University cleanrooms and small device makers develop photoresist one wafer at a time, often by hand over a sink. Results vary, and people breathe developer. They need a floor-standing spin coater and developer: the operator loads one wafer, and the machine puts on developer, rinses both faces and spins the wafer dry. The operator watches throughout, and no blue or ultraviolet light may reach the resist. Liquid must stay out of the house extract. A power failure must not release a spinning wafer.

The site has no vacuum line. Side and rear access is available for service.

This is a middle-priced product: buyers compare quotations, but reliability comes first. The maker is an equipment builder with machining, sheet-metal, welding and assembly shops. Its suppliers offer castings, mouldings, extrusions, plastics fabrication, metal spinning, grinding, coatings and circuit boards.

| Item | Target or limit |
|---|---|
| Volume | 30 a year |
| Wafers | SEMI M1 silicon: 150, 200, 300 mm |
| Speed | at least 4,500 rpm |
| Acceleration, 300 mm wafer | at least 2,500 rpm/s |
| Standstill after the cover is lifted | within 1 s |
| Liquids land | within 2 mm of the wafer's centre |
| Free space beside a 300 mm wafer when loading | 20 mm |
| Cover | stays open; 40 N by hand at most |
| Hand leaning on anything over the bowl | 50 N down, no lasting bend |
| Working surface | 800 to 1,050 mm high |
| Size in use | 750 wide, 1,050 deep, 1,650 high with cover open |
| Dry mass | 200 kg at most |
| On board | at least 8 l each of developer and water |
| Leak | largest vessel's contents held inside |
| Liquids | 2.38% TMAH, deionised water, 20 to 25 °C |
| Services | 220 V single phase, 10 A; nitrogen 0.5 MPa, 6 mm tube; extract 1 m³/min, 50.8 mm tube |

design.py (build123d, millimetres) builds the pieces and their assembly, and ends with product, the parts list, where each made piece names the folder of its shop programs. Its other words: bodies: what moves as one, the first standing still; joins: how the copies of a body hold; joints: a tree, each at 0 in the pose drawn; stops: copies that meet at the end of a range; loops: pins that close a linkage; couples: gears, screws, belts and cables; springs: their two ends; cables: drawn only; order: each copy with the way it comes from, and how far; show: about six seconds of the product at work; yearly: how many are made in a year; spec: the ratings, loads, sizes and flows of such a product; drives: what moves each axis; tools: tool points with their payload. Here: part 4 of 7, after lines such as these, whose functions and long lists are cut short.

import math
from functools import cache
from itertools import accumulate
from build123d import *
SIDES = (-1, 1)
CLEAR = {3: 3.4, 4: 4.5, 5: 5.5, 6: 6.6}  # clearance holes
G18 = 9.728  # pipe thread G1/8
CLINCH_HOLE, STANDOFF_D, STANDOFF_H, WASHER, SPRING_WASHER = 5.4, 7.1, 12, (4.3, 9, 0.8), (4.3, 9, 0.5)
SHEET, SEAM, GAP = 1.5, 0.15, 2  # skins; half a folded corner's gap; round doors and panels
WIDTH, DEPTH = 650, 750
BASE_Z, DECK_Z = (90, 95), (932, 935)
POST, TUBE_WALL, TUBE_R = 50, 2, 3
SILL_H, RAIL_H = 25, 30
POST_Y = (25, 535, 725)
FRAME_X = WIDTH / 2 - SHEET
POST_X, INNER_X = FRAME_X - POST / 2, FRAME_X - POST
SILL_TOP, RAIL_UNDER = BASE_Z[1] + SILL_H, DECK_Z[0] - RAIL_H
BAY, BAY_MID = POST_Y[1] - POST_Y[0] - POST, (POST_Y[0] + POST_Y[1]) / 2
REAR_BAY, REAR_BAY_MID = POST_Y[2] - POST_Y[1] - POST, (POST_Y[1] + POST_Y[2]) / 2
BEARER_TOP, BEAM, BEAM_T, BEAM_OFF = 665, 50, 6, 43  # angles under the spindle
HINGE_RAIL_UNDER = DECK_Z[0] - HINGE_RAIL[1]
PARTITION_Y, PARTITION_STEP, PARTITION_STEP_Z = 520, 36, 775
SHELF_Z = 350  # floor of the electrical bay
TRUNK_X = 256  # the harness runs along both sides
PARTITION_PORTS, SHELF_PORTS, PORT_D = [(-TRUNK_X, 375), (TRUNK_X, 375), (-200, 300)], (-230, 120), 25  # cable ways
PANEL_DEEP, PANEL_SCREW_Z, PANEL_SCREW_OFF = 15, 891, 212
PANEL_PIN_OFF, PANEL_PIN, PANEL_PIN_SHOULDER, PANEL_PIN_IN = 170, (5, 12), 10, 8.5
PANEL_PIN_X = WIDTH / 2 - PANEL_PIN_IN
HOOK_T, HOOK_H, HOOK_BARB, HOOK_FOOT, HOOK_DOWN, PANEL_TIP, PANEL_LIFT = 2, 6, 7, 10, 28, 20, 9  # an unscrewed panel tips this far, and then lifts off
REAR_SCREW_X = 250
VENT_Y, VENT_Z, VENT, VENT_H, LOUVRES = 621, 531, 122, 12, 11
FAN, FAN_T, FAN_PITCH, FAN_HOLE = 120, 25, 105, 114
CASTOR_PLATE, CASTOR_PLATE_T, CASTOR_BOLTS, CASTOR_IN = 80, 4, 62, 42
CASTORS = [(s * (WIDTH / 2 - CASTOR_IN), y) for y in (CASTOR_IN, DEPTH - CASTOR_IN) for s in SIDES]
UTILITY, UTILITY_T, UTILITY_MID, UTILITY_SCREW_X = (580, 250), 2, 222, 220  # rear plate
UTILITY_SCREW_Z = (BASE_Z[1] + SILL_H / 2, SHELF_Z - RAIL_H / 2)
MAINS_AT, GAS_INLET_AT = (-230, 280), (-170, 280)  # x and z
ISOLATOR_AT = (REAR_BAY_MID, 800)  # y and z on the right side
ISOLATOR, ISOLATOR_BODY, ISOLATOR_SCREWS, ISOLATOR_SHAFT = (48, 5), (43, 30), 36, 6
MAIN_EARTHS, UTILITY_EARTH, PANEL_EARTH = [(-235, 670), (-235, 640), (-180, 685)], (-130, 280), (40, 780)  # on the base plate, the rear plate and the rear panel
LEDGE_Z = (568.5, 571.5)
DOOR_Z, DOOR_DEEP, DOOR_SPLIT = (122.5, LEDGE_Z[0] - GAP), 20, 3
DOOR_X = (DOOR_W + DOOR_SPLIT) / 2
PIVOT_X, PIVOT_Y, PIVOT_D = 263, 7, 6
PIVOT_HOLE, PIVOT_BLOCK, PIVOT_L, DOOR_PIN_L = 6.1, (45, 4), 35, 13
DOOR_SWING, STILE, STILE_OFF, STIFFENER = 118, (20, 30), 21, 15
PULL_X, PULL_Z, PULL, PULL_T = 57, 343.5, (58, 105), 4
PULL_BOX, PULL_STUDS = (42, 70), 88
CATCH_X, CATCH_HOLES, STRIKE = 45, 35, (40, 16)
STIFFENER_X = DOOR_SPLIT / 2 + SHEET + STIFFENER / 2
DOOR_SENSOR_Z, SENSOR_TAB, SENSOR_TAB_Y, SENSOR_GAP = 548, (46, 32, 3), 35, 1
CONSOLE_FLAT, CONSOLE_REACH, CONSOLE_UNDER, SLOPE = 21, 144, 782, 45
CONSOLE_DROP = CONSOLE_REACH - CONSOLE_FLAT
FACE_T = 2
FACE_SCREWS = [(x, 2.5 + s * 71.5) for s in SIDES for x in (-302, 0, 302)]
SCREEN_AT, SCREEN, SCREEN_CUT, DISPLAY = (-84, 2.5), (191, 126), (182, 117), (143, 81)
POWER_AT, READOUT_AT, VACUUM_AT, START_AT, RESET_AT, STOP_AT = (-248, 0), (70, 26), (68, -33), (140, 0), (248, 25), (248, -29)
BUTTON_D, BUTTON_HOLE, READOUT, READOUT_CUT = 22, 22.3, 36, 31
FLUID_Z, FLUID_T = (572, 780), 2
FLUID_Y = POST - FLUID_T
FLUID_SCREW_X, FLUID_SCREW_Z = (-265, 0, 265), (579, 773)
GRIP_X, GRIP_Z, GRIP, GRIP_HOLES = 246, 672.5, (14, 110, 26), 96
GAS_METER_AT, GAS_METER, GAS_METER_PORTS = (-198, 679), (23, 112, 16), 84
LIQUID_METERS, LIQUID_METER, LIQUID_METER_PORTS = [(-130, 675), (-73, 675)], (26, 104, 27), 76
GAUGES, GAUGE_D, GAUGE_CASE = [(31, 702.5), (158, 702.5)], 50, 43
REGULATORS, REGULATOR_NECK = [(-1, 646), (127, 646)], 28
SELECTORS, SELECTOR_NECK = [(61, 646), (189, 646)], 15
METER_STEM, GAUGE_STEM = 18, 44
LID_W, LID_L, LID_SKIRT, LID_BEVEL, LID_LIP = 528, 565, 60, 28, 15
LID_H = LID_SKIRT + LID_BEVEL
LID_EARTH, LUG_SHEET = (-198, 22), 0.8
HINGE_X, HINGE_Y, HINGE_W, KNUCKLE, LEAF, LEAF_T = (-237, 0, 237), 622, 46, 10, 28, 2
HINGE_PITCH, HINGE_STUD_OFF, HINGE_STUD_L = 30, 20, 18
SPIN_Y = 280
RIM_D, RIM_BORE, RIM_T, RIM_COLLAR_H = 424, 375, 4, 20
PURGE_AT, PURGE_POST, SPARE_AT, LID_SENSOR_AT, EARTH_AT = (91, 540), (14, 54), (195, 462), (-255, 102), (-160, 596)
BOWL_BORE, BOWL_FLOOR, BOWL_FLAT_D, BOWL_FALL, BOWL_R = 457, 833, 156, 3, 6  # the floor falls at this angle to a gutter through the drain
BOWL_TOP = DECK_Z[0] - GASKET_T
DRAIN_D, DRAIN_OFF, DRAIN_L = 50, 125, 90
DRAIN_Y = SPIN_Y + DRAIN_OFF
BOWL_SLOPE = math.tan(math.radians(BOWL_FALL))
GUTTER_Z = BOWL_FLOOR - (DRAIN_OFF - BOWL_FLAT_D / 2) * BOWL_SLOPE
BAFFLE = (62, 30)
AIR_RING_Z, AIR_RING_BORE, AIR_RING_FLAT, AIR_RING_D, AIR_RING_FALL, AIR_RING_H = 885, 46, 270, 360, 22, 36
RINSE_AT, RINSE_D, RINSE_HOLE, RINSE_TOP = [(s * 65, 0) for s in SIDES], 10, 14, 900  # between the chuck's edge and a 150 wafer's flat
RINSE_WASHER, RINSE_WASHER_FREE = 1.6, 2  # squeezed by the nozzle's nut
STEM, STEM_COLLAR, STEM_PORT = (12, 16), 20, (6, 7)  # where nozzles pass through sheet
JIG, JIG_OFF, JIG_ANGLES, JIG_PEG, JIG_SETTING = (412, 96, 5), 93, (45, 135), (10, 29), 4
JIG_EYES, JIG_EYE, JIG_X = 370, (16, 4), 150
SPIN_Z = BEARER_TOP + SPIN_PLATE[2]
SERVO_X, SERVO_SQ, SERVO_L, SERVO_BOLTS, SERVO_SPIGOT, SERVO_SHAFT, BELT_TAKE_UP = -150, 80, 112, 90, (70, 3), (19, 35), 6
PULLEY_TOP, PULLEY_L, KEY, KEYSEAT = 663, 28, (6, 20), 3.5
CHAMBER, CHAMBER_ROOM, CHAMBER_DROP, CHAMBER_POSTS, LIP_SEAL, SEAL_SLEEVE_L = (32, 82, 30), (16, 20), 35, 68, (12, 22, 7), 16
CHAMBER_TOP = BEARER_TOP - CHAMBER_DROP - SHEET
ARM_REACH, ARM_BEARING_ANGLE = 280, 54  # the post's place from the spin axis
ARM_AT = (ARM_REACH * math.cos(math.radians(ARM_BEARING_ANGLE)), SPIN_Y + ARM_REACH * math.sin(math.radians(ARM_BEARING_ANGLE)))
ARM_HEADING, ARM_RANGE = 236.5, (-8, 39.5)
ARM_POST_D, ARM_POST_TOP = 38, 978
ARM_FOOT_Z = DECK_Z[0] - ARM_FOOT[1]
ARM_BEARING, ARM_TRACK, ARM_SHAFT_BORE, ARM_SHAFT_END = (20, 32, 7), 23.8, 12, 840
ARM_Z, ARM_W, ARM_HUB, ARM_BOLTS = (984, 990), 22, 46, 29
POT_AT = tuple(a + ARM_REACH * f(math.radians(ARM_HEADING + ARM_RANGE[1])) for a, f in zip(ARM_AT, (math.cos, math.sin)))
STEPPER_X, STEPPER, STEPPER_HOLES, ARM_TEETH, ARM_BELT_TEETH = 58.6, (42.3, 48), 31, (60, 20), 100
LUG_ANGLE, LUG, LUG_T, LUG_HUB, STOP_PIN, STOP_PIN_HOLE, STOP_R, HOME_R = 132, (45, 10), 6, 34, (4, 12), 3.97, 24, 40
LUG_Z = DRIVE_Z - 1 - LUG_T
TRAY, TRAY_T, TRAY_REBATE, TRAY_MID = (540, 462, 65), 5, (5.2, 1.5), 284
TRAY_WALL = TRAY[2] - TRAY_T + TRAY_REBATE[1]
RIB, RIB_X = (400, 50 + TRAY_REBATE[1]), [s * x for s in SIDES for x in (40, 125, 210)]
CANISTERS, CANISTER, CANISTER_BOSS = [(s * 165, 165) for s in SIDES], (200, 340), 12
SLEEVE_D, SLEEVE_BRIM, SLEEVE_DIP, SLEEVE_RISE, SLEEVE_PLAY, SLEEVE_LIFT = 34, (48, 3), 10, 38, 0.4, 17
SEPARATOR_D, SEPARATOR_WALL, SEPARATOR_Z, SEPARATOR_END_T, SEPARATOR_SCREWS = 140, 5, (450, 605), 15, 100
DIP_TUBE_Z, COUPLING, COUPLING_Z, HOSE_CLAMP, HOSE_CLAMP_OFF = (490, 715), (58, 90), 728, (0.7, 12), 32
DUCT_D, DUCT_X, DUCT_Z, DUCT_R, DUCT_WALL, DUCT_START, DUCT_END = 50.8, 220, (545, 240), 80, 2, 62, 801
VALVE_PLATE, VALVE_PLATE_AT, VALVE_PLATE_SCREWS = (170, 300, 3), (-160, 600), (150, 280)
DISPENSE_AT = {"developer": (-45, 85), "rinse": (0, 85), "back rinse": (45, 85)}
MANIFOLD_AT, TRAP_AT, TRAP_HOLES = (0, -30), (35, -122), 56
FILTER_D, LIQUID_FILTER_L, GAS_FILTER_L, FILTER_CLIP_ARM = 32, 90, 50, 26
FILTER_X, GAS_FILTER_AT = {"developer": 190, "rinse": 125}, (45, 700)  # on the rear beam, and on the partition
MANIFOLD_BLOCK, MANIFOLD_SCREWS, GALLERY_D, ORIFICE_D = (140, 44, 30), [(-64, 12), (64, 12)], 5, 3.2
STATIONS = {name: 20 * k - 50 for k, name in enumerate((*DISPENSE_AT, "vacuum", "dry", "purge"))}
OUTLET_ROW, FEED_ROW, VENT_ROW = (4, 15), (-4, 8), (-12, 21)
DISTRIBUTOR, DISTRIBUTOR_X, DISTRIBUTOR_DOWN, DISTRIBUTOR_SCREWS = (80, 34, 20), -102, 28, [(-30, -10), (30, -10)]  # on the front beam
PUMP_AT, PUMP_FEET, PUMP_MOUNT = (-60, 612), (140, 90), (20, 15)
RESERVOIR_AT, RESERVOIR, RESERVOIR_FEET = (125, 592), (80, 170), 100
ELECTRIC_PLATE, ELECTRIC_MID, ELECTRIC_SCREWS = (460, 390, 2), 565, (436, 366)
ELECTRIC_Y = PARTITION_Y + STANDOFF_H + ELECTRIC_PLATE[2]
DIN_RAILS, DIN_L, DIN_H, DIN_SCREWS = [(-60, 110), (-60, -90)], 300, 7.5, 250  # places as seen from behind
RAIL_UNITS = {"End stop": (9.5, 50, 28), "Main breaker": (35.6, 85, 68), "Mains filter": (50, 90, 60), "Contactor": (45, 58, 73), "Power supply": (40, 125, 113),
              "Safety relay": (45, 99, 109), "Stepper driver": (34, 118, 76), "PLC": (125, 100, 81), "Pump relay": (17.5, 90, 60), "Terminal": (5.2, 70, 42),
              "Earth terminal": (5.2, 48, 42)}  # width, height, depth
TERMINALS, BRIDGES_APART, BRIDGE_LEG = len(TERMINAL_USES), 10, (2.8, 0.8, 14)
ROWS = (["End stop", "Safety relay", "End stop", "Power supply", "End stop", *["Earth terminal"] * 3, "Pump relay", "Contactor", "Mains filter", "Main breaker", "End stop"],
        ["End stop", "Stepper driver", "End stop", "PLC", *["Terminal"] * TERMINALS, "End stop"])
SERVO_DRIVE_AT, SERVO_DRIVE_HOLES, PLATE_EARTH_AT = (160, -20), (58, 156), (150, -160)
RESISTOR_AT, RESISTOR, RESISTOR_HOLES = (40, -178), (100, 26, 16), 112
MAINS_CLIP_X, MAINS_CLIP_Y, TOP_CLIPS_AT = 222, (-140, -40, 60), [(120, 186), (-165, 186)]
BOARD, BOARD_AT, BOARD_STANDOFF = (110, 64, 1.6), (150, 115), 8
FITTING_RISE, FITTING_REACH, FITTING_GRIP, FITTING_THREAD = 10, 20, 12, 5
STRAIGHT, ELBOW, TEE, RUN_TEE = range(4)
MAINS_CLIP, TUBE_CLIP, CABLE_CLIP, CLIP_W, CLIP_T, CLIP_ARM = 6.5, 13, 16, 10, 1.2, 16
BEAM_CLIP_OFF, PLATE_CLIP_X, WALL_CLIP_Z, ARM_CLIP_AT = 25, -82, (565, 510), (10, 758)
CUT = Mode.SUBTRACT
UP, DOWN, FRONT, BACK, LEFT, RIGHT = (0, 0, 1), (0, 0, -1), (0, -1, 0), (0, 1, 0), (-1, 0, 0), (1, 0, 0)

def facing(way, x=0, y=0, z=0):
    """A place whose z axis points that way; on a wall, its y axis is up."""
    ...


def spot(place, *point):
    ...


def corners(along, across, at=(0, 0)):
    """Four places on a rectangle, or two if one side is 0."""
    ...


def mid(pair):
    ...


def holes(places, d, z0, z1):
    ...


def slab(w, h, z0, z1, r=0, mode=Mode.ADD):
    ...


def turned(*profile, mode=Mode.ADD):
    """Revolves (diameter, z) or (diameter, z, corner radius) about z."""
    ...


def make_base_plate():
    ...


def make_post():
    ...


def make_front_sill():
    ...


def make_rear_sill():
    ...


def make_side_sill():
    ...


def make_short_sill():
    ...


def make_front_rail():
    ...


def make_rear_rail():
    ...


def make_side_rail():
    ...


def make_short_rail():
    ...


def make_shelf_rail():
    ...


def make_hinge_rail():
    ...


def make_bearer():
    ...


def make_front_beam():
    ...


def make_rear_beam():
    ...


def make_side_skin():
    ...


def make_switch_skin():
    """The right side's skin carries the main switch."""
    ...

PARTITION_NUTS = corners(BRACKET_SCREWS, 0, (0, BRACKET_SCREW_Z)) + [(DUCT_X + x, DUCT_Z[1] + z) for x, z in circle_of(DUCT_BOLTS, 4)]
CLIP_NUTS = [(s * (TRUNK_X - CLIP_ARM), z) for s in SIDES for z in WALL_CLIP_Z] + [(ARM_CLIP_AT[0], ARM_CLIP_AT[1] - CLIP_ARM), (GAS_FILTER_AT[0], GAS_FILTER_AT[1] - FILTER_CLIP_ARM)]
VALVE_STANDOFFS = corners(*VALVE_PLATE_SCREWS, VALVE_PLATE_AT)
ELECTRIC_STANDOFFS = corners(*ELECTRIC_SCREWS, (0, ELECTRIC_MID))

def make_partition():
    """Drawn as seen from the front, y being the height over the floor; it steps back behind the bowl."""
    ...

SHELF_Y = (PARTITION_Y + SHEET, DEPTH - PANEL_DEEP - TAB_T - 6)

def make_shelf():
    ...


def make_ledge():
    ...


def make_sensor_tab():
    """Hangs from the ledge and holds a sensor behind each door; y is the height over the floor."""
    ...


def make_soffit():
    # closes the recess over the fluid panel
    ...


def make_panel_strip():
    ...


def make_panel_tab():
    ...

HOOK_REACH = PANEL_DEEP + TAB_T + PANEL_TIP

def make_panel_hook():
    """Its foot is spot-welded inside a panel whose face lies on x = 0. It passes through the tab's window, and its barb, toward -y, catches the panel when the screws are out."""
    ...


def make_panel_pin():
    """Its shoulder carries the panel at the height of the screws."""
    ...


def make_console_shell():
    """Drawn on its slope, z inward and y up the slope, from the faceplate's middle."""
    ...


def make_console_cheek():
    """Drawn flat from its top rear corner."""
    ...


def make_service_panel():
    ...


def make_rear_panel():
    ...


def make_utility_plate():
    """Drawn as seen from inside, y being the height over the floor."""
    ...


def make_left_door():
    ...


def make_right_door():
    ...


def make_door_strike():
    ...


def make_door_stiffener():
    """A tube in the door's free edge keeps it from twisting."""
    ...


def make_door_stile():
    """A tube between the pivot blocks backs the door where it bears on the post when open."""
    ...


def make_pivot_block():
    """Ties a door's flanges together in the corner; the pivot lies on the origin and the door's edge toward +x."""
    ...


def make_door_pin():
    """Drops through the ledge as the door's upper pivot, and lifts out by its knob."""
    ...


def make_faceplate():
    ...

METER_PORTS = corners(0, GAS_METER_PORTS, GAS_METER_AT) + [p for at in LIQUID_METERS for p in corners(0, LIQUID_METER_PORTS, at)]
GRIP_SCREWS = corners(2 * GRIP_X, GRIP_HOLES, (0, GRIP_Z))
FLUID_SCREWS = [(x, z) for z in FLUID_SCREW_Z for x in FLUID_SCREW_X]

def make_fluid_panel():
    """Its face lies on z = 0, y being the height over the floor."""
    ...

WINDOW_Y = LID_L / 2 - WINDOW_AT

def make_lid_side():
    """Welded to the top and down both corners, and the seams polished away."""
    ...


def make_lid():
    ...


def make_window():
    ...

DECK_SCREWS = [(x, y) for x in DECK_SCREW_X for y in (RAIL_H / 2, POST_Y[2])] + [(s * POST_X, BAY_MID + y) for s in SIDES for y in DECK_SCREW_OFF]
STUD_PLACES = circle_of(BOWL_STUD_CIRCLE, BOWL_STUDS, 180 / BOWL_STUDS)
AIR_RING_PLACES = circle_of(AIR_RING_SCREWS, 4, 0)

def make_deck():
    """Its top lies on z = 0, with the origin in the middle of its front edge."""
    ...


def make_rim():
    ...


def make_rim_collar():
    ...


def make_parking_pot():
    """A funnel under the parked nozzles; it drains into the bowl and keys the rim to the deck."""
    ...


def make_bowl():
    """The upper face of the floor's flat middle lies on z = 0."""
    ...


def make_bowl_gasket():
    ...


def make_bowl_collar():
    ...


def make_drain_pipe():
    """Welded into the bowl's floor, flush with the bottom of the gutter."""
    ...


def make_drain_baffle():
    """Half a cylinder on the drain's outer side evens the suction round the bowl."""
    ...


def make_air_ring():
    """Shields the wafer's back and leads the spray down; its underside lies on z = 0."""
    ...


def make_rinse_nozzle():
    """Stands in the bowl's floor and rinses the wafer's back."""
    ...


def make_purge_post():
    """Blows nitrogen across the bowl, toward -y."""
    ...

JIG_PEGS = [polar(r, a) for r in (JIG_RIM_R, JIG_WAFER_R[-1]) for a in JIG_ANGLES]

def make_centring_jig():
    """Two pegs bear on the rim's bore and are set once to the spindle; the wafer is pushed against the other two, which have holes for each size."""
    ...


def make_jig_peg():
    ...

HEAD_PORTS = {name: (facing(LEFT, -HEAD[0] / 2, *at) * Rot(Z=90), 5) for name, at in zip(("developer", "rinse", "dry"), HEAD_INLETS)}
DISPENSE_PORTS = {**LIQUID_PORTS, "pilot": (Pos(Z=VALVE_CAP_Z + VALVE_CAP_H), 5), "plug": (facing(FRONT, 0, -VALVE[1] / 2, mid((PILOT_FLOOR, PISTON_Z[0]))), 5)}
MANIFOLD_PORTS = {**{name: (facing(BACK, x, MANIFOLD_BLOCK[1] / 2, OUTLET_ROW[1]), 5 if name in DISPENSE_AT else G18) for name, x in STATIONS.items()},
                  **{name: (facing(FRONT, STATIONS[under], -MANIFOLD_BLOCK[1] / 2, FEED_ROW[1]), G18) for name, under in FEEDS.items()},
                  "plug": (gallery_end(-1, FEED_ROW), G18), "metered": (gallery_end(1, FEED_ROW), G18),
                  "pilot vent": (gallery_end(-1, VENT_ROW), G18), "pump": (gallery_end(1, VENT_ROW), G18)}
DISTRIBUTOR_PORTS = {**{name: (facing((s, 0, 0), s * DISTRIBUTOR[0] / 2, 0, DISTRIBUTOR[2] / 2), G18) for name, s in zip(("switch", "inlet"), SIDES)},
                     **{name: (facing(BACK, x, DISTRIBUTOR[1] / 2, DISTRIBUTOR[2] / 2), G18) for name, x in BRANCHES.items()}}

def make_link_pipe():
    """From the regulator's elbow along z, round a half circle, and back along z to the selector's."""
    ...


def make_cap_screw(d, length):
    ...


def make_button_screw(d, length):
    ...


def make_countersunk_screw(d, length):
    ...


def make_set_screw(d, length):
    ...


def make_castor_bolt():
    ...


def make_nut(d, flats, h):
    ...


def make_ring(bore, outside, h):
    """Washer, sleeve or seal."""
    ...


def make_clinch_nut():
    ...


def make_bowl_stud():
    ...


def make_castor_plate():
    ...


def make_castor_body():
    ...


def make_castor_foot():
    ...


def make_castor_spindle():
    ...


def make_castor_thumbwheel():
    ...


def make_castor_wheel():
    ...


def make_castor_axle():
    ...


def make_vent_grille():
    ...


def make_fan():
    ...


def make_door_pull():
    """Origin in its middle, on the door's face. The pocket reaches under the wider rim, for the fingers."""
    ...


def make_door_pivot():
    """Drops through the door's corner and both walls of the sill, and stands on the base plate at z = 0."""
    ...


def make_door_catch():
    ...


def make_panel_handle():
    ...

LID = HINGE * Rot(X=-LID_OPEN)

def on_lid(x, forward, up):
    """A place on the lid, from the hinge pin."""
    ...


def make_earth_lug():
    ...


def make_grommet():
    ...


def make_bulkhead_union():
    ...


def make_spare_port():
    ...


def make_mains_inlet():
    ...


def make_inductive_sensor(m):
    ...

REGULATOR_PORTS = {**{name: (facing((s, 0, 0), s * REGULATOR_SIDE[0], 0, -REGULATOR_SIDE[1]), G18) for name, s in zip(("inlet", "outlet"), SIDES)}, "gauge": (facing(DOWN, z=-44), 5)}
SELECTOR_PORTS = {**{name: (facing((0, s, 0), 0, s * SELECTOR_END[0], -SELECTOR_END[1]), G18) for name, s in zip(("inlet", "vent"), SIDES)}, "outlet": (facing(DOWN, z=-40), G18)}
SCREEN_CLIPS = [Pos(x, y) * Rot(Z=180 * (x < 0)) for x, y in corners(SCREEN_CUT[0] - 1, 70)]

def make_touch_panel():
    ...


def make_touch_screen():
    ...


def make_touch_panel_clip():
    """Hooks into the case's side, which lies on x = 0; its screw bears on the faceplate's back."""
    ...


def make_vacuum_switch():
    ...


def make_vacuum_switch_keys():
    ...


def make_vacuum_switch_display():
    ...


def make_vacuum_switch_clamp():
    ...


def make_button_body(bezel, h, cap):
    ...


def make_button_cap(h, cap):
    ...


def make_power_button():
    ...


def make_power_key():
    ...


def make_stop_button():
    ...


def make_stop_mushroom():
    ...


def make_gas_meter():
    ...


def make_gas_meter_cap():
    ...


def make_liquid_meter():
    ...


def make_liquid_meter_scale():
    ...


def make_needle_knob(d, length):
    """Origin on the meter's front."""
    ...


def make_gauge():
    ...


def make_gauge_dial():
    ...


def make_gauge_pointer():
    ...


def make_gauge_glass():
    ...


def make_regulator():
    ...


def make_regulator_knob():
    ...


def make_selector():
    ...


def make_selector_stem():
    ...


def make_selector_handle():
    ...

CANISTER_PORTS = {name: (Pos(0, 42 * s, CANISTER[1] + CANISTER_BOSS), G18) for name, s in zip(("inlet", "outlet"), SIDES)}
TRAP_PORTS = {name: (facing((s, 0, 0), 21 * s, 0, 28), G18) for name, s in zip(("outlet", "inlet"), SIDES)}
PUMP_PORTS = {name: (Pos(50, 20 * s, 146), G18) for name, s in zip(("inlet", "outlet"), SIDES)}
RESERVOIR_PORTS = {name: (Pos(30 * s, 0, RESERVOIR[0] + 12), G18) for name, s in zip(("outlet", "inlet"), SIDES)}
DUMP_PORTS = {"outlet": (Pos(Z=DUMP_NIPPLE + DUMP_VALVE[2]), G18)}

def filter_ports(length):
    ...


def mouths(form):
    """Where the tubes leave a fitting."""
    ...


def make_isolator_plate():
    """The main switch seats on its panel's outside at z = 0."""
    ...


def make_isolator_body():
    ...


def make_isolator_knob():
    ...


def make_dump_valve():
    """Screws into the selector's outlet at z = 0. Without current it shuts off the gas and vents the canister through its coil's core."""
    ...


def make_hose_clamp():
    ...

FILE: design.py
def make_servo_drive():
    with BuildPart() as drive:
        slab(70, 168, 0, 3)
        slab(70, 144, 3, 180, 2)
        with GridLocations(8, 0, 7, 1):
            slab(4, 144, 8, 54, mode=CUT)  # heat sink
        holes(corners(*SERVO_DRIVE_HOLES), 5, 0, 3)
    return drive.part


def make_braking_resistor():
    length, w, h = RESISTOR
    with BuildPart() as resistor:
        slab(RESISTOR_HOLES + 12, w, 0, 2, 2)
        slab(length, w, 2, h)
        holes(corners(RESISTOR_HOLES, 0), CLEAR[4], 0, 2)
    return resistor.part


def make_leak_sensor():
    with BuildPart() as sensor:
        turned((0, 0), (28, 0), (28, 12, 3), (0, 12))
    return sensor.part


# Places of the modules

FLIP = Rot(X=180)
CONSOLE = Pos(0, -mid((CONSOLE_FLAT, CONSOLE_REACH)), DECK_Z[1] - CONSOLE_DROP / 2) * Rot(X=SLOPE)
FLUID = facing(FRONT, y=FLUID_Y)
PARTITION = facing(FRONT, y=PARTITION_Y + SHEET)
UTILITIES = facing(FRONT, y=DEPTH + UTILITY_T)
VALVES = PARTITION * Pos(*VALVE_PLATE_AT, STANDOFF_H + VALVE_PLATE[2])
ELECTRICS = facing(BACK, 0, ELECTRIC_Y, ELECTRIC_MID)
RAILS = [ELECTRICS * Pos(*at) for at in DIN_RAILS]
VENTS = [facing((s, 0, 0), s * WIDTH / 2, VENT_Y, VENT_Z) for s in SIDES]
PULLS = [facing(FRONT, s * PULL_X, 0, PULL_Z) * Rot(Z=90 - 90 * s) for s in SIDES]
PANEL_SCREWS = [facing((s, 0, 0), s * WIDTH / 2, BAY_MID + e * PANEL_SCREW_OFF, PANEL_SCREW_Z) for s in SIDES for e in SIDES]
PANEL_SCREWS += [facing(BACK, s * REAR_SCREW_X, DEPTH, PANEL_SCREW_Z) for s in SIDES]
PANEL_PINS = [(*p, SILL_TOP) for p in corners(2 * PANEL_PIN_X, 2 * PANEL_PIN_OFF, (0, BAY_MID))] + [(s * PANEL_PIN_OFF, DEPTH - PANEL_PIN_IN, SHELF_Z) for s in SIDES]
PANEL_HOOKS = [place * Pos(Y=-HOOK_DOWN) * Rot(Y=90) for place in PANEL_SCREWS]
JIG_HOOKS = [Location(Plane((JIG_X, 0, mid(DOOR_Z) + (s * JIG_EYES + JIG_EYE[0]) / 2), BACK, LEFT)) for s in SIDES]
STORED_JIG = facing(BACK, JIG_X, HOOK_REACH - JIG[2] - 1, mid(DOOR_Z)) * Rot(Z=90) * Pos(Y=-JIG_OFF)
PIVOT_BLOCK_Z = [z - s * (SHEET + PIVOT_BLOCK[1] / 2) for s, z in zip(SIDES, DOOR_Z)]
STEMS = [Pos(x, SPIN_Y + y, BOWL_FLOOR + RINSE_WASHER) for x, y in RINSE_AT] + [Pos(*PURGE_AT, DECK_Z[1])]
LID_TOP = LID * Pos(*on_lid(0, LID_L / 2, LID_H)) * Rot(Y=180)
WINDOW = LID_TOP * Pos(0, WINDOW_Y, SHEET)
DECK_LUGS = [Pos(*EARTH_AT, DECK_Z[1]), facing(DOWN, *EARTH_AT, DECK_Z[0])]
EARTH_LUGS = [facing(DOWN, EARTH_AT[0], HINGE_Y + HINGE_STUD_OFF, HINGE_RAIL_UNDER), LID * facing(FRONT, *on_lid(LID_EARTH[0], SHEET, LID_EARTH[1])),
              ELECTRICS * Pos(*PLATE_EARTH_AT) * Rot(Z=180), *[Pos(*p, BASE_Z[1]) * Rot(Z=180) for p in MAIN_EARTHS], UTILITIES * Pos(*UTILITY_EARTH, UTILITY_T) * Rot(Z=90),
              facing(FRONT, PANEL_EARTH[0], DEPTH - SHEET, PANEL_EARTH[1]) * Rot(Z=90)]
MAIN_SWITCH = facing(RIGHT, WIDTH / 2, *ISOLATOR_AT)
PORTS = [PARTITION * Pos(*p) for p in PARTITION_PORTS] + [Pos(x, mid(SHELF_Y), SHELF_Z) for x in SHELF_PORTS]
DISTRIBUTION = facing(FRONT, DISTRIBUTOR_X, SPIN_Y - BEAM_OFF - BEAM, BEARER_TOP - DISTRIBUTOR_DOWN)
SPIN = Pos(0, SPIN_Y)
SERVO = Pos(SERVO_X, SPIN_Y)
DRAIN = Pos(0, DRAIN_Y)
ARM_POST = Pos(*ARM_AT)
ARM = ARM_POST * Rot(Z=ARM_HEADING)
ARM_DRIVE = ARM_POST * Rot(Z=LUG_ANGLE)
STEPPER_AT = ARM_POST * Pos(STEPPER_X, 0)
ARM_BEARING_Z = (ARM_FOOT_Z, ARM_POST_TOP - ARM_BEARING[2])
ARM_BELT_Z, SPIN_BELT_Z = LUG_Z - 5.5, PULLEY_TOP - 18
SOCKET_X = DUCT_START - 8
TRAY_Z = BASE_Z[1] + TRAY_T
TRAY_WALL_Z = BASE_Z[1] + TRAY[2] - TRAY_WALL / 2
RIB_Z = TRAY_Z - TRAY_REBATE[1]
GRATING_TOP = RIB_Z + RIB[1] + TRAY_T
SLEEVE_Z = SEPARATOR_Z[0] - SLEEVE_LIFT - SLEEVE_RISE
BAFFLE_FEET = [(r - DRAIN_OFF) * BOWL_SLOPE for r in (math.hypot(DRAIN_OFF, BAFFLE[0] / 2), DRAIN_OFF + BAFFLE[0] / 2)]  # its ends and its middle, over the gutter
PUMP = Pos(*PUMP_AT, BASE_Z[1] + PUMP_MOUNT[1])
BEAM_CLIPS = {s: [Pos(s * TRUNK_X, SPIN_Y + e * (BEAM_OFF + BEAM_CLIP_OFF), BEARER_TOP) * Rot(Z=90 + 90 * s) for e in SIDES] for s in SIDES}
TUBE_CLIPS = [*BEAM_CLIPS[-1], PARTITION * Pos(*ARM_CLIP_AT, SHEET) * Rot(Z=-90), SPIN * Pos(PLATE_CLIP_X, 0, SPIN_Z)]
CABLE_CLIPS = [*BEAM_CLIPS[1], *[PARTITION * Pos(s * TRUNK_X, z, SHEET) * Rot(Z=90 + 90 * s) for s in SIDES for z in WALL_CLIP_Z]]
MAINS_CLIPS = {s: [ELECTRICS * Pos(-s * MAINS_CLIP_X, y) * Rot(Z=90 - 90 * s) for y in MAINS_CLIP_Y] for s in SIDES}
PLATE_CLIPS = [*MAINS_CLIPS[-1], *MAINS_CLIPS[1], *[ELECTRICS * Pos(*at) * Rot(Z=-90) for at in TOP_CLIPS_AT]]
FILTER_CLIPS = {**{name: Pos(x, SPIN_Y + BEAM_OFF + BEAM_CLIP_OFF, BEARER_TOP) * Rot(Z=180) for name, x in FILTER_X.items()}, "dry": PARTITION * Pos(*GAS_FILTER_AT, SHEET) * Rot(Z=-90)}
FILTERS = {name: clip * facing(FRONT if name in FILTER_X else BACK, z=FILTER_D / 2 + CLIP_T) for name, clip in FILTER_CLIPS.items()}
DUMP_VALVES = [Location(Plane((FLUID * Pos(*p) * SELECTOR_PORTS["outlet"][0]).position, LEFT, BACK)) for p in SELECTORS]
GAS_SWITCH = DISTRIBUTION * DISTRIBUTOR_PORTS["switch"][0]
NOZZLE_HEAD = ARM * Pos(ARM_REACH, 0, ARM_Z[1])
VALVE_BOARD = ELECTRICS * Pos(*BOARD_AT, BOARD_STANDOFF)
DOOR_SENSORS = [facing(FRONT, s * STIFFENER_X, SHEET + STIFFENER + SENSOR_GAP, DOOR_SENSOR_Z) for s in SIDES]


def fit(owner, place, ports, **fittings):
    """Fittings on a unit's ports, as {"owner port": (fitting, place)}. An elbow or tee comes with the way that it is swivelled to."""
    fitted = {}
    for name, fitting in fittings.items():
        seat = Plane(place * ports[name.replace("_", " ")][0])
        kind, toward = (fitting, seat.x_dir) if isinstance(fitting, str) else fitting
        fitted[f"{owner} {name}".replace("_", " ")] = kind, Location(Plane(seat.origin, toward, seat.z_dir))
    return fitted


def meter_ports(apart):
    return {name: (facing(DOWN, 0, s * apart / 2, -METER_STEM), 12) for name, s in zip(("inlet", "outlet"), SIDES)}

def liquid_circuit(k, liquid, regulator, dump, gas, canister, meter_in, meter_out):
    """From the regulator to the flowmeter, with the ways that six of its elbows are swivelled to."""
    to_gauge = Vector(GAUGES[k][0] - REGULATORS[k][0], 0, GAUGES[k][1] - REGULATORS[k][1])
    return {**fit(f"{liquid} regulator", FLUID * Pos(*REGULATORS[k]), REGULATOR_PORTS, inlet=("Gas elbow", regulator), outlet=("Pipe elbow", BACK), gauge=("Pilot elbow", to_gauge)),
            **fit(liquid, FLUID * Pos(*GAUGES[k]), {"gauge": (facing(DOWN, z=-GAUGE_STEM), G18)}, gauge=("Gauge elbow", -to_gauge)),
            **fit(f"{liquid} selector", FLUID * Pos(*SELECTORS[k]), SELECTOR_PORTS, inlet=("Pipe elbow", BACK), vent="Silencer"),
            **fit(f"{liquid} dump", DUMP_VALVES[k], DUMP_PORTS, outlet=("Gas elbow", dump)),
            **fit(f"{liquid} canister", Pos(*CANISTERS[k], GRATING_TOP), CANISTER_PORTS, inlet=("Gas elbow", gas), outlet=("Liquid elbow", canister)),
            **fit(f"{liquid} meter", FLUID * Pos(*LIQUID_METERS[k]), meter_ports(LIQUID_METER_PORTS), inlet=("Flowmeter elbow", meter_in), outlet=("Flowmeter elbow", meter_out))}


STEM_PORTS = {"inlet": (facing(DOWN, z=-STEM[1]), STEM_PORT[0])}
DISPENSERS, MANIFOLD = {name: VALVES * Pos(*at) for name, at in DISPENSE_AT.items()}, VALVES * Pos(*MANIFOLD_AT)
SOLENOIDS = {name: MANIFOLD * Pos(x, FEED_ROW[0], MANIFOLD_BLOCK[2]) for name, x in STATIONS.items()}
PLUMBING = {
    **liquid_circuit(0, "developer", UP, LEFT, RIGHT, (1, -3, 0), (-1, 0, -3), (3, 0, -1)),
    **liquid_circuit(1, "rinse", (0, 2, 1), (3, 0, -2), RIGHT, (-3, -2, 0), (2, 0, -1), RIGHT),
    **fit("gas meter", FLUID * Pos(*GAS_METER_AT), meter_ports(GAS_METER_PORTS), inlet=("Gas flowmeter elbow", UP), outlet=("Gas flowmeter elbow", (1, 0, 1))),
    **fit("distributor", DISTRIBUTION, DISTRIBUTOR_PORTS, inlet=("Gas elbow", DOWN), developer="Check valve", rinse="Check valve", meter="Gas fitting"),
    **fit("developer valve", DISPENSERS["developer"], DISPENSE_PORTS, inlet=("Liquid elbow", (3, -1, 0)), outlet="Nozzle tube fitting", pilot="Pilot fitting", plug="Pilot plug"),
    **fit("rinse valve", DISPENSERS["rinse"], DISPENSE_PORTS, inlet=("Liquid elbow", (3, -1, 0)), outlet="Nozzle tube fitting", pilot="Pilot fitting", plug="Pilot plug"),
    **fit("back rinse valve", DISPENSERS["back rinse"], DISPENSE_PORTS, inlet=("Liquid elbow", (2, -1, 0)), outlet=("Liquid elbow", (1, -3, 0)), pilot="Pilot fitting", plug="Pilot plug"),
    **fit("manifold", MANIFOLD, MANIFOLD_PORTS, plug="Gallery plug", pilot_vent="Silencer", chuck_vent="Silencer", supply="Gas fitting", onward="Gas fitting", pump=("Vacuum elbow", DOWN),
          developer=("Pilot elbow", FRONT), rinse=("Pilot elbow", FRONT), back_rinse=("Pilot elbow", FRONT), vacuum=("Vacuum elbow", FRONT),
          metered=("Gas elbow", (0, -1, 1)), dry=("Gas elbow", FRONT), purge=("Gas elbow", FRONT)),
    **fit("trap", VALVES * Pos(*TRAP_AT), TRAP_PORTS, inlet=("Vacuum elbow", FRONT), outlet=("Vacuum tee", FRONT)),
    **fit("pump", PUMP, PUMP_PORTS, inlet=("Vacuum elbow", RIGHT), outlet="Silencer"),
    **fit("reservoir", Pos(*RESERVOIR_AT, BASE_Z[1]), RESERVOIR_PORTS, inlet="Vacuum fitting", outlet="Check valve"),
    **fit("developer filter", FILTERS["developer"], filter_ports(LIQUID_FILTER_L), inlet="Liquid fitting", outlet="Liquid fitting"),
    **fit("rinse filter", FILTERS["rinse"], filter_ports(LIQUID_FILTER_L), inlet="Liquid fitting", outlet=("Liquid tee", (-3, 0, -1))),
    **fit("dry filter", FILTERS["dry"], filter_ports(GAS_FILTER_L), inlet="Gas fitting", outlet="Nozzle tube fitting"),
    **fit("head", NOZZLE_HEAD, HEAD_PORTS, **dict.fromkeys(HEAD_PORTS, "Head fitting")),
    **fit("chamber", SPIN, {"outlet": (facing(DOWN, z=CHAMBER_TOP - CHAMBER[2]), G18)}, outlet="Vacuum fitting"),
    **fit("left jet", STEMS[0], STEM_PORTS, inlet=("Rinse tee", BACK)), **fit("right jet", STEMS[1], STEM_PORTS, inlet=("Rinse elbow", FRONT)),
    **fit("purge post", STEMS[2], STEM_PORTS, inlet="Stem fitting"),
}


def link(liquid):
    """The place of the pipe from that regulator to its selector."""
    start, end = (Vector(spot(PLUMBING[f"{liquid} {port}"][1] * mouths(ELBOW)[0], 0, 0, -FITTING_GRIP)) for port in ("regulator outlet", "selector inlet"))
    return Location(Plane(start, (end.X - start.X, 0, end.Z - start.Z), BACK))


def in_valves(z, *places):
    return [valve * Pos(x, y, z) for valve in DISPENSERS.values() for x, y in places]


def places_of(fitting):
    return [place for kind, place in PLUMBING.values() if kind == fitting]


def on_rail(name):
    """The places of a unit in the rows, each row centred on its rail."""
    places = []
    for rail, row in zip(RAILS, ROWS):
        widths = [RAIL_UNITS[n][0] for n in row]
        places += [rail * Pos(X=end - (w + sum(widths)) / 2) for n, w, end in zip(row, widths, accumulate(widths)) if n == name]
    return places


TERMINAL_ROW = on_rail("Terminal")[0] * Pos((TERMINALS - 1) * RAIL_UNITS["Terminal"][0] / 2, 0, DIN_H + RAIL_UNITS["Terminal"][2])

if __name__ == "__main__":
    assembly = Compound(children=[
        Pos(0, DEPTH / 2, BASE_Z[0]) * make_base_plate(),  # Base plate-1
        *[Pos(s * POST_X, y, mid((BASE_Z[1], DECK_Z[0]))) * Rot(Y=90) * make_post() for y in POST_Y for s in SIDES],  # Post
        Pos(0, POST_Y[0], SILL_TOP - SILL_H / 2) * make_front_sill(),  # Front sill-1
        Pos(0, POST_Y[2], SILL_TOP - SILL_H / 2) * make_rear_sill(),  # Rear sill-1
        *[Pos(s * POST_X, BAY_MID, SILL_TOP - SILL_H / 2) * Rot(Z=-90 * s) * make_side_sill() for s in SIDES],  # Side sill
        *[Pos(s * POST_X, REAR_BAY_MID, SILL_TOP - SILL_H / 2) * Rot(Z=90 * s) * make_short_sill() for s in SIDES],  # Short sill
        Pos(0, RAIL_H / 2, DECK_Z[0] - POST / 2) * make_front_rail(),  # Front rail-1
        Pos(0, POST_Y[2], DECK_Z[0] - RAIL_H / 2) * make_rear_rail(),  # Rear rail-1
        *[Pos(s * POST_X, BAY_MID, DECK_Z[0] - RAIL_H / 2) * Rot(Z=90) * make_side_rail() for s in SIDES],  # Side rail
        *[Pos(s * POST_X, REAR_BAY_MID, DECK_Z[0] - RAIL_H / 2) * Rot(Z=90) * make_short_rail() for s in SIDES],  # Short rail
        Pos(0, POST_Y[2], SHELF_Z - RAIL_H / 2) * make_shelf_rail(),  # Shelf rail-1
        Pos(0, HINGE_Y + HINGE_STUD_OFF, DECK_Z[0]) * make_hinge_rail(),  # Hinge rail-1
        *[Pos(s * (INNER_X + RAIL_H / 2), BAY_MID, BEARER_TOP - POST / 2) * Rot(Z=90) * make_bearer() for s in SIDES],  # Bearer
        Pos(0, SPIN_Y - BEAM_OFF, BEARER_TOP) * make_front_beam(),  # Front beam-1
        Pos(0, SPIN_Y + BEAM_OFF, BEARER_TOP) * make_rear_beam(),  # Rear beam-1
        facing(RIGHT, -WIDTH / 2, 0, BASE_Z[0]) * make_side_skin(),  # Side skin-1
        facing(RIGHT, FRAME_X, 0, BASE_Z[0]) * make_switch_skin(),  # Switch skin-1
        PARTITION * make_partition(),  # Partition-1
        *[PARTITION * Pos(*p) * FLIP * make_clinch_nut() for p in PARTITION_NUTS + CLIP_NUTS],  # Partition nut
        *[PARTITION * Pos(*p) * make_ring(4, STANDOFF_D, STANDOFF_H) for p in VALVE_STANDOFFS],  # Standoff
        *[PARTITION * Pos(*p, SHEET) * FLIP * make_ring(4, STANDOFF_D, STANDOFF_H) for p in ELECTRIC_STANDOFFS],  # Standoff
        Pos(0, mid(SHELF_Y), SHELF_Z) * make_shelf(),  # Shelf-1
        *[place * make_grommet() for place in PORTS],  # Grommet
        Pos(0, POST_Y[0], LEDGE_Z[0]) * make_ledge(),  # Ledge-1
        facing(BACK, y=SENSOR_TAB_Y) * make_sensor_tab(),  # Sensor tab-1
        Pos(0, POST_Y[0], CONSOLE_UNDER) * make_soffit(),  # Soffit-1
        *[facing(BACK, 0, POST, z) * Rot(Z=180 * k) * make_panel_strip() for k, z in enumerate(FLUID_SCREW_Z)],  # Panel strip
        *[place * Pos(Z=-PANEL_DEEP) * make_panel_tab() for place in PANEL_SCREWS],  # Panel tab
        *[place * Pos(Z=-PANEL_DEEP) * make_ring(CLEAR[5], 10, PANEL_DEEP - SHEET) for place in PANEL_SCREWS],  # Panel spacer
        *[Pos(x, y, z - TUBE_WALL) * make_panel_pin() for x, y, z in PANEL_PINS],  # Panel pin
        CONSOLE * Pos(Z=-FACE_T) * Rot(Y=180) * make_console_shell(),  # Console shell-1
        *[facing(RIGHT, x, 0, DECK_Z[1]) * make_console_cheek() for x in (-WIDTH / 2, FRAME_X)],  # Console cheek
        *[CONSOLE * Pos(*p, -FACE_T - SHEET) * FLIP * make_clinch_nut() for p in FACE_SCREWS],  # Console nut

        *[Pos(*p) * make_castor_plate() for p in CASTORS],  # Castor plate
        *[Pos(*p) * make_castor_body() for p in CASTORS],  # Castor body
        *[Pos(*p) * make_castor_foot() for p in CASTORS],  # Castor foot
        *[Pos(*p) * make_castor_spindle() for p in CASTORS],  # Castor spindle
        *[Pos(*p) * make_castor_thumbwheel() for p in CASTORS],  # Castor thumbwheel
        *[Pos(*p) * make_castor_wheel() for p in CASTORS],  # Castor wheel
        *[Pos(*p) * make_castor_axle() for p in CASTORS],  # Castor axle
        *[facing(DOWN, *p, BASE_Z[0] - CASTOR_PLATE_T) * make_ring(6.4, 12, 1.6) for at in CASTORS for p in corners(CASTOR_BOLTS, CASTOR_BOLTS, at)],  # Castor washer
        *[facing(DOWN, *p, BASE_Z[0] - CASTOR_PLATE_T - 1.6) * make_castor_bolt() for at in CASTORS for p in corners(CASTOR_BOLTS, CASTOR_BOLTS, at)],  # Castor bolt

        *[facing((-s, 0, 0), s * WIDTH / 2, BAY_MID, mid((SILL_TOP, RAIL_UNDER))) * make_service_panel() for s in SIDES],  # Service panel
        facing(FRONT, 0, DEPTH, mid((SHELF_Z, RAIL_UNDER))) * make_rear_panel(),  # Rear panel-1
        *[place * make_panel_hook() for place in PANEL_HOOKS + JIG_HOOKS],  # Panel hook
        *[place * make_button_screw(5, 20) for place in PANEL_SCREWS],  # Panel screw
        *[place * make_vent_grille() for place in VENTS],  # Vent grille
        VENTS[0] * Pos(Z=-SHEET - FAN_T) * make_fan(),  # Fan-1
        *[VENTS[0] * Pos(*p, -SHEET - FAN_T) * FLIP * make_button_screw(4, 30) for p in corners(FAN_PITCH, FAN_PITCH)],  # Fan screw
        *[VENTS[1] * Pos(*p, -SHEET) * FLIP * make_button_screw(4, 6) for p in corners(FAN_PITCH, FAN_PITCH)],  # Grille screw
        UTILITIES * make_utility_plate(),  # Utility plate-1
        *[UTILITIES * Pos(s * UTILITY_SCREW_X, z) * FLIP * make_button_screw(4, 8) for s in SIDES for z in UTILITY_SCREW_Z],  # Utility screw
        UTILITIES * Pos(*MAINS_AT) * FLIP * make_mains_inlet(),  # Mains inlet-1
        UTILITIES * Pos(*MAINS_AT, UTILITY_T) * make_nut(20, 26, 6),  # Mains inlet nut-1
        UTILITIES * Pos(*GAS_INLET_AT) * FLIP * make_bulkhead_union(),  # Nitrogen inlet-1
        UTILITIES * Pos(*GAS_INLET_AT, UTILITY_T) * make_nut(12, 18, 6),  # Inlet nut-1
        MAIN_SWITCH * make_isolator_plate(),  # Main switch plate-1
        MAIN_SWITCH * make_isolator_body(),  # Main switch-1
        MAIN_SWITCH * make_isolator_knob(),  # Main switch knob-1
        *[MAIN_SWITCH * Pos(*p, ISOLATOR[1]) * make_button_screw(4, 14) for p in corners(ISOLATOR_SCREWS, ISOLATOR_SCREWS)],  # Main switch screw

        facing(BACK, -DOOR_X, 0, mid(DOOR_Z)) * make_left_door(),  # Left door-1
        facing(BACK, DOOR_X, 0, mid(DOOR_Z)) * make_right_door(),  # Right door-1
        *[facing(FRONT, s * CATCH_X, DOOR_DEEP, DOOR_Z[0] + SHEET + STRIKE[1] / 2) * make_door_strike() for s in SIDES],  # Door strike
        *[Pos(s * PIVOT_X, PIVOT_Y, z) * Rot(Y=90 - 90 * s) * make_pivot_block() for s in SIDES for z in PIVOT_BLOCK_Z],  # Pivot block
        *[Pos(s * (PIVOT_X - STILE_OFF), SHEET + STILE[0] / 2, mid(DOOR_Z)) * Rot(Y=90) * make_door_stile() for s in SIDES],  # Door stile
        *[Pos(s * STIFFENER_X, SHEET + STIFFENER / 2, mid(DOOR_Z)) * Rot(Y=90) * make_door_stiffener() for s in SIDES],  # Door stiffener
        *[place * make_door_pull() for place in PULLS],  # Door pull
        *[place * Pos(*p, -SHEET) * FLIP * make_nut(4, 7, 3.2) for place in PULLS for p in corners(0, PULL_STUDS)],  # Pull nut
        *[Pos(s * PIVOT_X, PIVOT_Y, LEDGE_Z[1]) * make_door_pin() for s in SIDES],  # Door pin
        *[Pos(s * PIVOT_X, PIVOT_Y, BASE_Z[1]) * make_door_pivot() for s in SIDES],  # Door pivot
        *[Pos(s * PIVOT_X, PIVOT_Y, SILL_TOP) * make_ring(6.4, 12, DOOR_Z[0] - SILL_TOP) for s in SIDES],  # Door washer
        *[Pos(s * PIVOT_X, PIVOT_Y, DOOR_Z[1]) * make_ring(6.4, 12, 1.6) for s in SIDES],  # Door top washer
        *[Pos(s * CATCH_X, DOOR_DEEP, SILL_TOP) * make_door_catch() for s in SIDES],  # Door catch
        *[Pos(*p, SILL_TOP + 3) * make_cap_screw(3, 8) for s in SIDES for p in corners(CATCH_HOLES, 0, (s * CATCH_X, DOOR_DEEP + 7.5))],  # Catch screw
        *[place * make_inductive_sensor(8) for place in DOOR_SENSORS],  # Door interlock sensor
        *[facing(BACK, s * STIFFENER_X, SENSOR_TAB_Y + SENSOR_TAB[2], DOOR_SENSOR_Z) * make_nut(8, 13, 4) for s in SIDES],  # Door sensor nut
        STORED_JIG * make_centring_jig(),  # Centring jig-1
        *[STORED_JIG * Pos(*p) * make_jig_peg() for p in JIG_PEGS],  # Jig peg
        *[STORED_JIG * Pos(*p, JIG[2]) * make_button_screw(4, 12) for p in JIG_PEGS],  # Jig screw

        CONSOLE * make_faceplate(),  # Faceplate-1
        *[CONSOLE * Pos(*p) * make_button_screw(4, 8) for p in FACE_SCREWS],  # Faceplate screw
        CONSOLE * Pos(*SCREEN_AT) * make_touch_panel(),  # Touch panel-1
        CONSOLE * Pos(*SCREEN_AT) * make_touch_screen(),  # Touch screen-1
        *[CONSOLE * Pos(*SCREEN_AT) * place * make_touch_panel_clip() for place in SCREEN_CLIPS],  # Touch panel clip
        *[CONSOLE * Pos(*SCREEN_AT) * place * facing(DOWN, 5, 0, -FACE_T - 20) * make_set_screw(4, 20) for place in SCREEN_CLIPS],  # Clip screw
        CONSOLE * Pos(*READOUT_AT) * make_vacuum_switch(),  # Vacuum switch-1
        CONSOLE * Pos(*READOUT_AT) * make_vacuum_switch_keys(),  # Vacuum switch keys-1
        CONSOLE * Pos(*READOUT_AT) * make_vacuum_switch_display(),  # Vacuum switch display-1
        CONSOLE * Pos(*READOUT_AT) * make_vacuum_switch_clamp(),  # Vacuum switch clamp-1
        CONSOLE * Pos(*POWER_AT) * make_power_button(),  # Power button-1
        CONSOLE * Pos(*POWER_AT) * make_power_key(),  # On key-1
        CONSOLE * Pos(*POWER_AT) * Rot(Z=180) * make_power_key(),  # Off key-1
        CONSOLE * Pos(*VACUUM_AT) * make_button_body(33, 9, 23),  # Vacuum button-1
        CONSOLE * Pos(*VACUUM_AT) * make_button_cap(9, 23),  # Vacuum key-1
        CONSOLE * Pos(*START_AT) * make_button_body(36, 6, 21),  # Start button-1
        CONSOLE * Pos(*START_AT) * make_button_cap(6, 21),  # Start key-1
        CONSOLE * Pos(*RESET_AT) * make_button_body(29, 5, 18),  # Reset button-1
        CONSOLE * Pos(*RESET_AT) * make_button_cap(5, 18),  # Reset key-1
        CONSOLE * Pos(*STOP_AT) * make_stop_button(),  # Emergency stop button-1
        CONSOLE * Pos(*STOP_AT) * make_stop_mushroom(),  # Emergency stop head-1
        CONSOLE * Pos(*STOP_AT) * make_ring(BUTTON_HOLE, 57, 1),  # Emergency stop disc-1
        *[CONSOLE * Pos(*p, -FACE_T) * FLIP * make_nut(BUTTON_D, 26, 5) for p in (POWER_AT, VACUUM_AT, START_AT, RESET_AT, STOP_AT)],  # Button nut

        FLUID * make_fluid_panel(),  # Fluid panel-1
        *[FLUID * Pos(*p) * make_button_screw(4, 8) for p in FLUID_SCREWS],  # Fluid panel screw
        *[FLUID * Pos(s * GRIP_X, GRIP_Z) * make_panel_handle() for s in SIDES],  # Panel handle
        *[FLUID * Pos(*p, 7) * make_cap_screw(4, 16) for p in GRIP_SCREWS],  # Panel handle screw
        *[FLUID * Pos(*p, -FLUID_T) * FLIP * make_nut(4, 7, 3.2) for p in GRIP_SCREWS],  # Panel handle nut
        FLUID * Pos(*GAS_METER_AT) * make_gas_meter(),  # Gas flowmeter-1
        FLUID * Pos(*GAS_METER_AT) * make_gas_meter_cap(),  # Gas flowmeter cap-1
        FLUID * Pos(*GAS_METER_AT) * Pos(0, -GAS_METER_PORTS / 2, GAS_METER[2]) * make_needle_knob(15, 14),  # Gas needle knob-1
        *[FLUID * Pos(*p) * make_liquid_meter() for p in LIQUID_METERS],  # Liquid flowmeter
        *[FLUID * Pos(*p) * make_liquid_meter_scale() for p in LIQUID_METERS],  # Liquid flowmeter scale
        *[FLUID * Pos(*p) * Pos(0, -LIQUID_METER_PORTS / 2, LIQUID_METER[2]) * make_needle_knob(19, 13) for p in LIQUID_METERS],  # Liquid needle knob
        *[FLUID * Pos(*p, -FLUID_T) * FLIP * make_nut(12, 18, 6) for p in METER_PORTS],  # Flowmeter nut
        *[FLUID * Pos(*p) * make_gauge() for p in GAUGES],  # Pressure gauge
        *[FLUID * Pos(*p) * make_gauge_dial() for p in GAUGES],  # Gauge dial
        *[FLUID * Pos(*p) * make_gauge_pointer() for p in GAUGES],  # Gauge pointer
        *[FLUID * Pos(*p) * make_gauge_glass() for p in GAUGES],  # Gauge glass
        *[FLUID * Pos(*p, -FLUID_T) * FLIP * make_ring(GAUGE_CASE, GAUGE_D, 12) for p in GAUGES],  # Gauge clamp
        *[FLUID * Pos(*p) * make_regulator() for p in REGULATORS],  # Regulator
        *[FLUID * Pos(*p) * make_regulator_knob() for p in REGULATORS],  # Regulator knob
        *[FLUID * Pos(*p) * make_ring(REGULATOR_NECK, REGULATOR_NECK + 3, 6) for p in REGULATORS],  # Regulator nut
        *[FLUID * Pos(*p) * make_selector() for p in SELECTORS],  # Selector valve
        *[FLUID * Pos(*p) * make_selector_stem() for p in SELECTORS],  # Selector stem
        *[FLUID * Pos(*p) * make_selector_handle() for p in SELECTORS],  # Selector handle
        *[FLUID * Pos(*p) * make_nut(SELECTOR_NECK, 19, 4) for p in SELECTORS],  # Selector nut
        *[link(liquid) * make_link_pipe() for liquid in ("developer", "rinse")],  # Link pipe
        *[place * make_dump_valve() for place in DUMP_VALVES],  # Dump valve

        Pos(Z=DECK_Z[1]) * make_deck(),  # Deck-1
        *[Pos(*p, DECK_Z[1]) * make_countersunk_screw(4, 10) for p in DECK_SCREWS],  # Deck screw
        *[SPIN * facing(DOWN, *p, DECK_Z[0]) * make_bowl_stud() for p in STUD_PLACES],  # Bowl stud
        SPIN * Pos(Z=BOWL_TOP) * make_bowl_gasket(),  # Bowl gasket-1
        SPIN * Pos(Z=BOWL_FLOOR) * make_bowl(),  # Bowl-1
        *[SPIN * facing(DOWN, *p, BOWL_TOP - SHEET) * make_nut(5, 8, 4.7) for p in STUD_PLACES],  # Bowl nut
        SPIN * Pos(Z=BOWL_FLOOR) * make_bowl_collar(),  # Bowl collar-1
        DRAIN * Pos(Z=GUTTER_Z) * make_drain_pipe(),  # Drain pipe-1
        DRAIN * Pos(Z=COUPLING_Z - COUPLING[1] / 2) * make_ring(DRAIN_D - 0.4, *COUPLING),  # Drain coupling-1
        *[DRAIN * Pos(Z=COUPLING_Z + s * HOSE_CLAMP_OFF) * make_hose_clamp() for s in SIDES],  # Hose clamp
        DRAIN * Location(Plane((0, 0, GUTTER_Z + BAFFLE_FEET[0]), RIGHT, (0, BAFFLE_FEET[0] - BAFFLE_FEET[1], BAFFLE[0] / 2))) * make_drain_baffle(),  # Drain baffle-1
        *[SPIN * Pos(*p, BOWL_FLOOR) * make_ring(STEM[0], STEM_COLLAR - 2, RINSE_WASHER_FREE) for p in RINSE_AT],  # Rinse nozzle washer
        *[place * make_rinse_nozzle() for place in STEMS[:2]],  # Back rinse nozzle
        *[SPIN * facing(DOWN, *p, BOWL_FLOOR - SHEET) * make_nut(12, 18, 6) for p in RINSE_AT],  # Rinse nozzle nut
        SPIN * Pos(Z=AIR_RING_Z) * make_air_ring(),  # Air ring-1
        *[SPIN * Pos(*p, AIR_RING_Z + SHEET) * make_button_screw(4, 25) for p in AIR_RING_PLACES],  # Air ring screw
        SPIN * Pos(Z=DECK_Z[1]) * make_rim(),  # Rim-1
        SPIN * Pos(Z=DECK_Z[1] + RIM_T) * make_rim_collar(),  # Rim collar-1
        Pos(*POT_AT, DECK_Z[1] + RIM_T) * make_parking_pot(),  # Parking pot-1
        STEMS[2] * make_purge_post(),  # Purge post-1
        Pos(*SPARE_AT, DECK_Z[1]) * make_spare_port(),  # Spare port-1
        *[facing(DOWN, *p, DECK_Z[0]) * make_nut(12, 18, 6) for p in (PURGE_AT, SPARE_AT, LID_SENSOR_AT)],  # Deck port nut
        Pos(*LID_SENSOR_AT, DECK_Z[1]) * make_inductive_sensor(12),  # Lid interlock sensor-1
        *[place * make_earth_lug() for place in EARTH_LUGS + DECK_LUGS],  # Earth lug
        *[place * Pos(Z=LUG_SHEET) * make_ring(*SPRING_WASHER) for place in EARTH_LUGS + DECK_LUGS[:1]],  # Earth spring washer
        *[place * Pos(Z=LUG_SHEET + SPRING_WASHER[2]) * make_button_screw(4, 8) for place in EARTH_LUGS],  # Earth screw
        *[EARTH_LUGS[k] * Pos(Z=-t) * FLIP * make_nut(4, 7, 3.2) for k, t in ((1, SHEET), (6, UTILITY_T), (7, SHEET))],  # Earth nut
        DECK_LUGS[0] * Pos(Z=LUG_SHEET + SPRING_WASHER[2]) * make_button_screw(4, 12),  # Deck earth screw-1
        DECK_LUGS[1] * Pos(Z=LUG_SHEET) * make_nut(4, 7, 3.2),  # Earth nut-4

        LID_TOP * make_lid(),  # Lid-1
        *[LID_TOP * Rot(Z=turn) * make_lid_side() for turn in (0, 180)],  # Lid side
        WINDOW * make_window(),  # Window-1
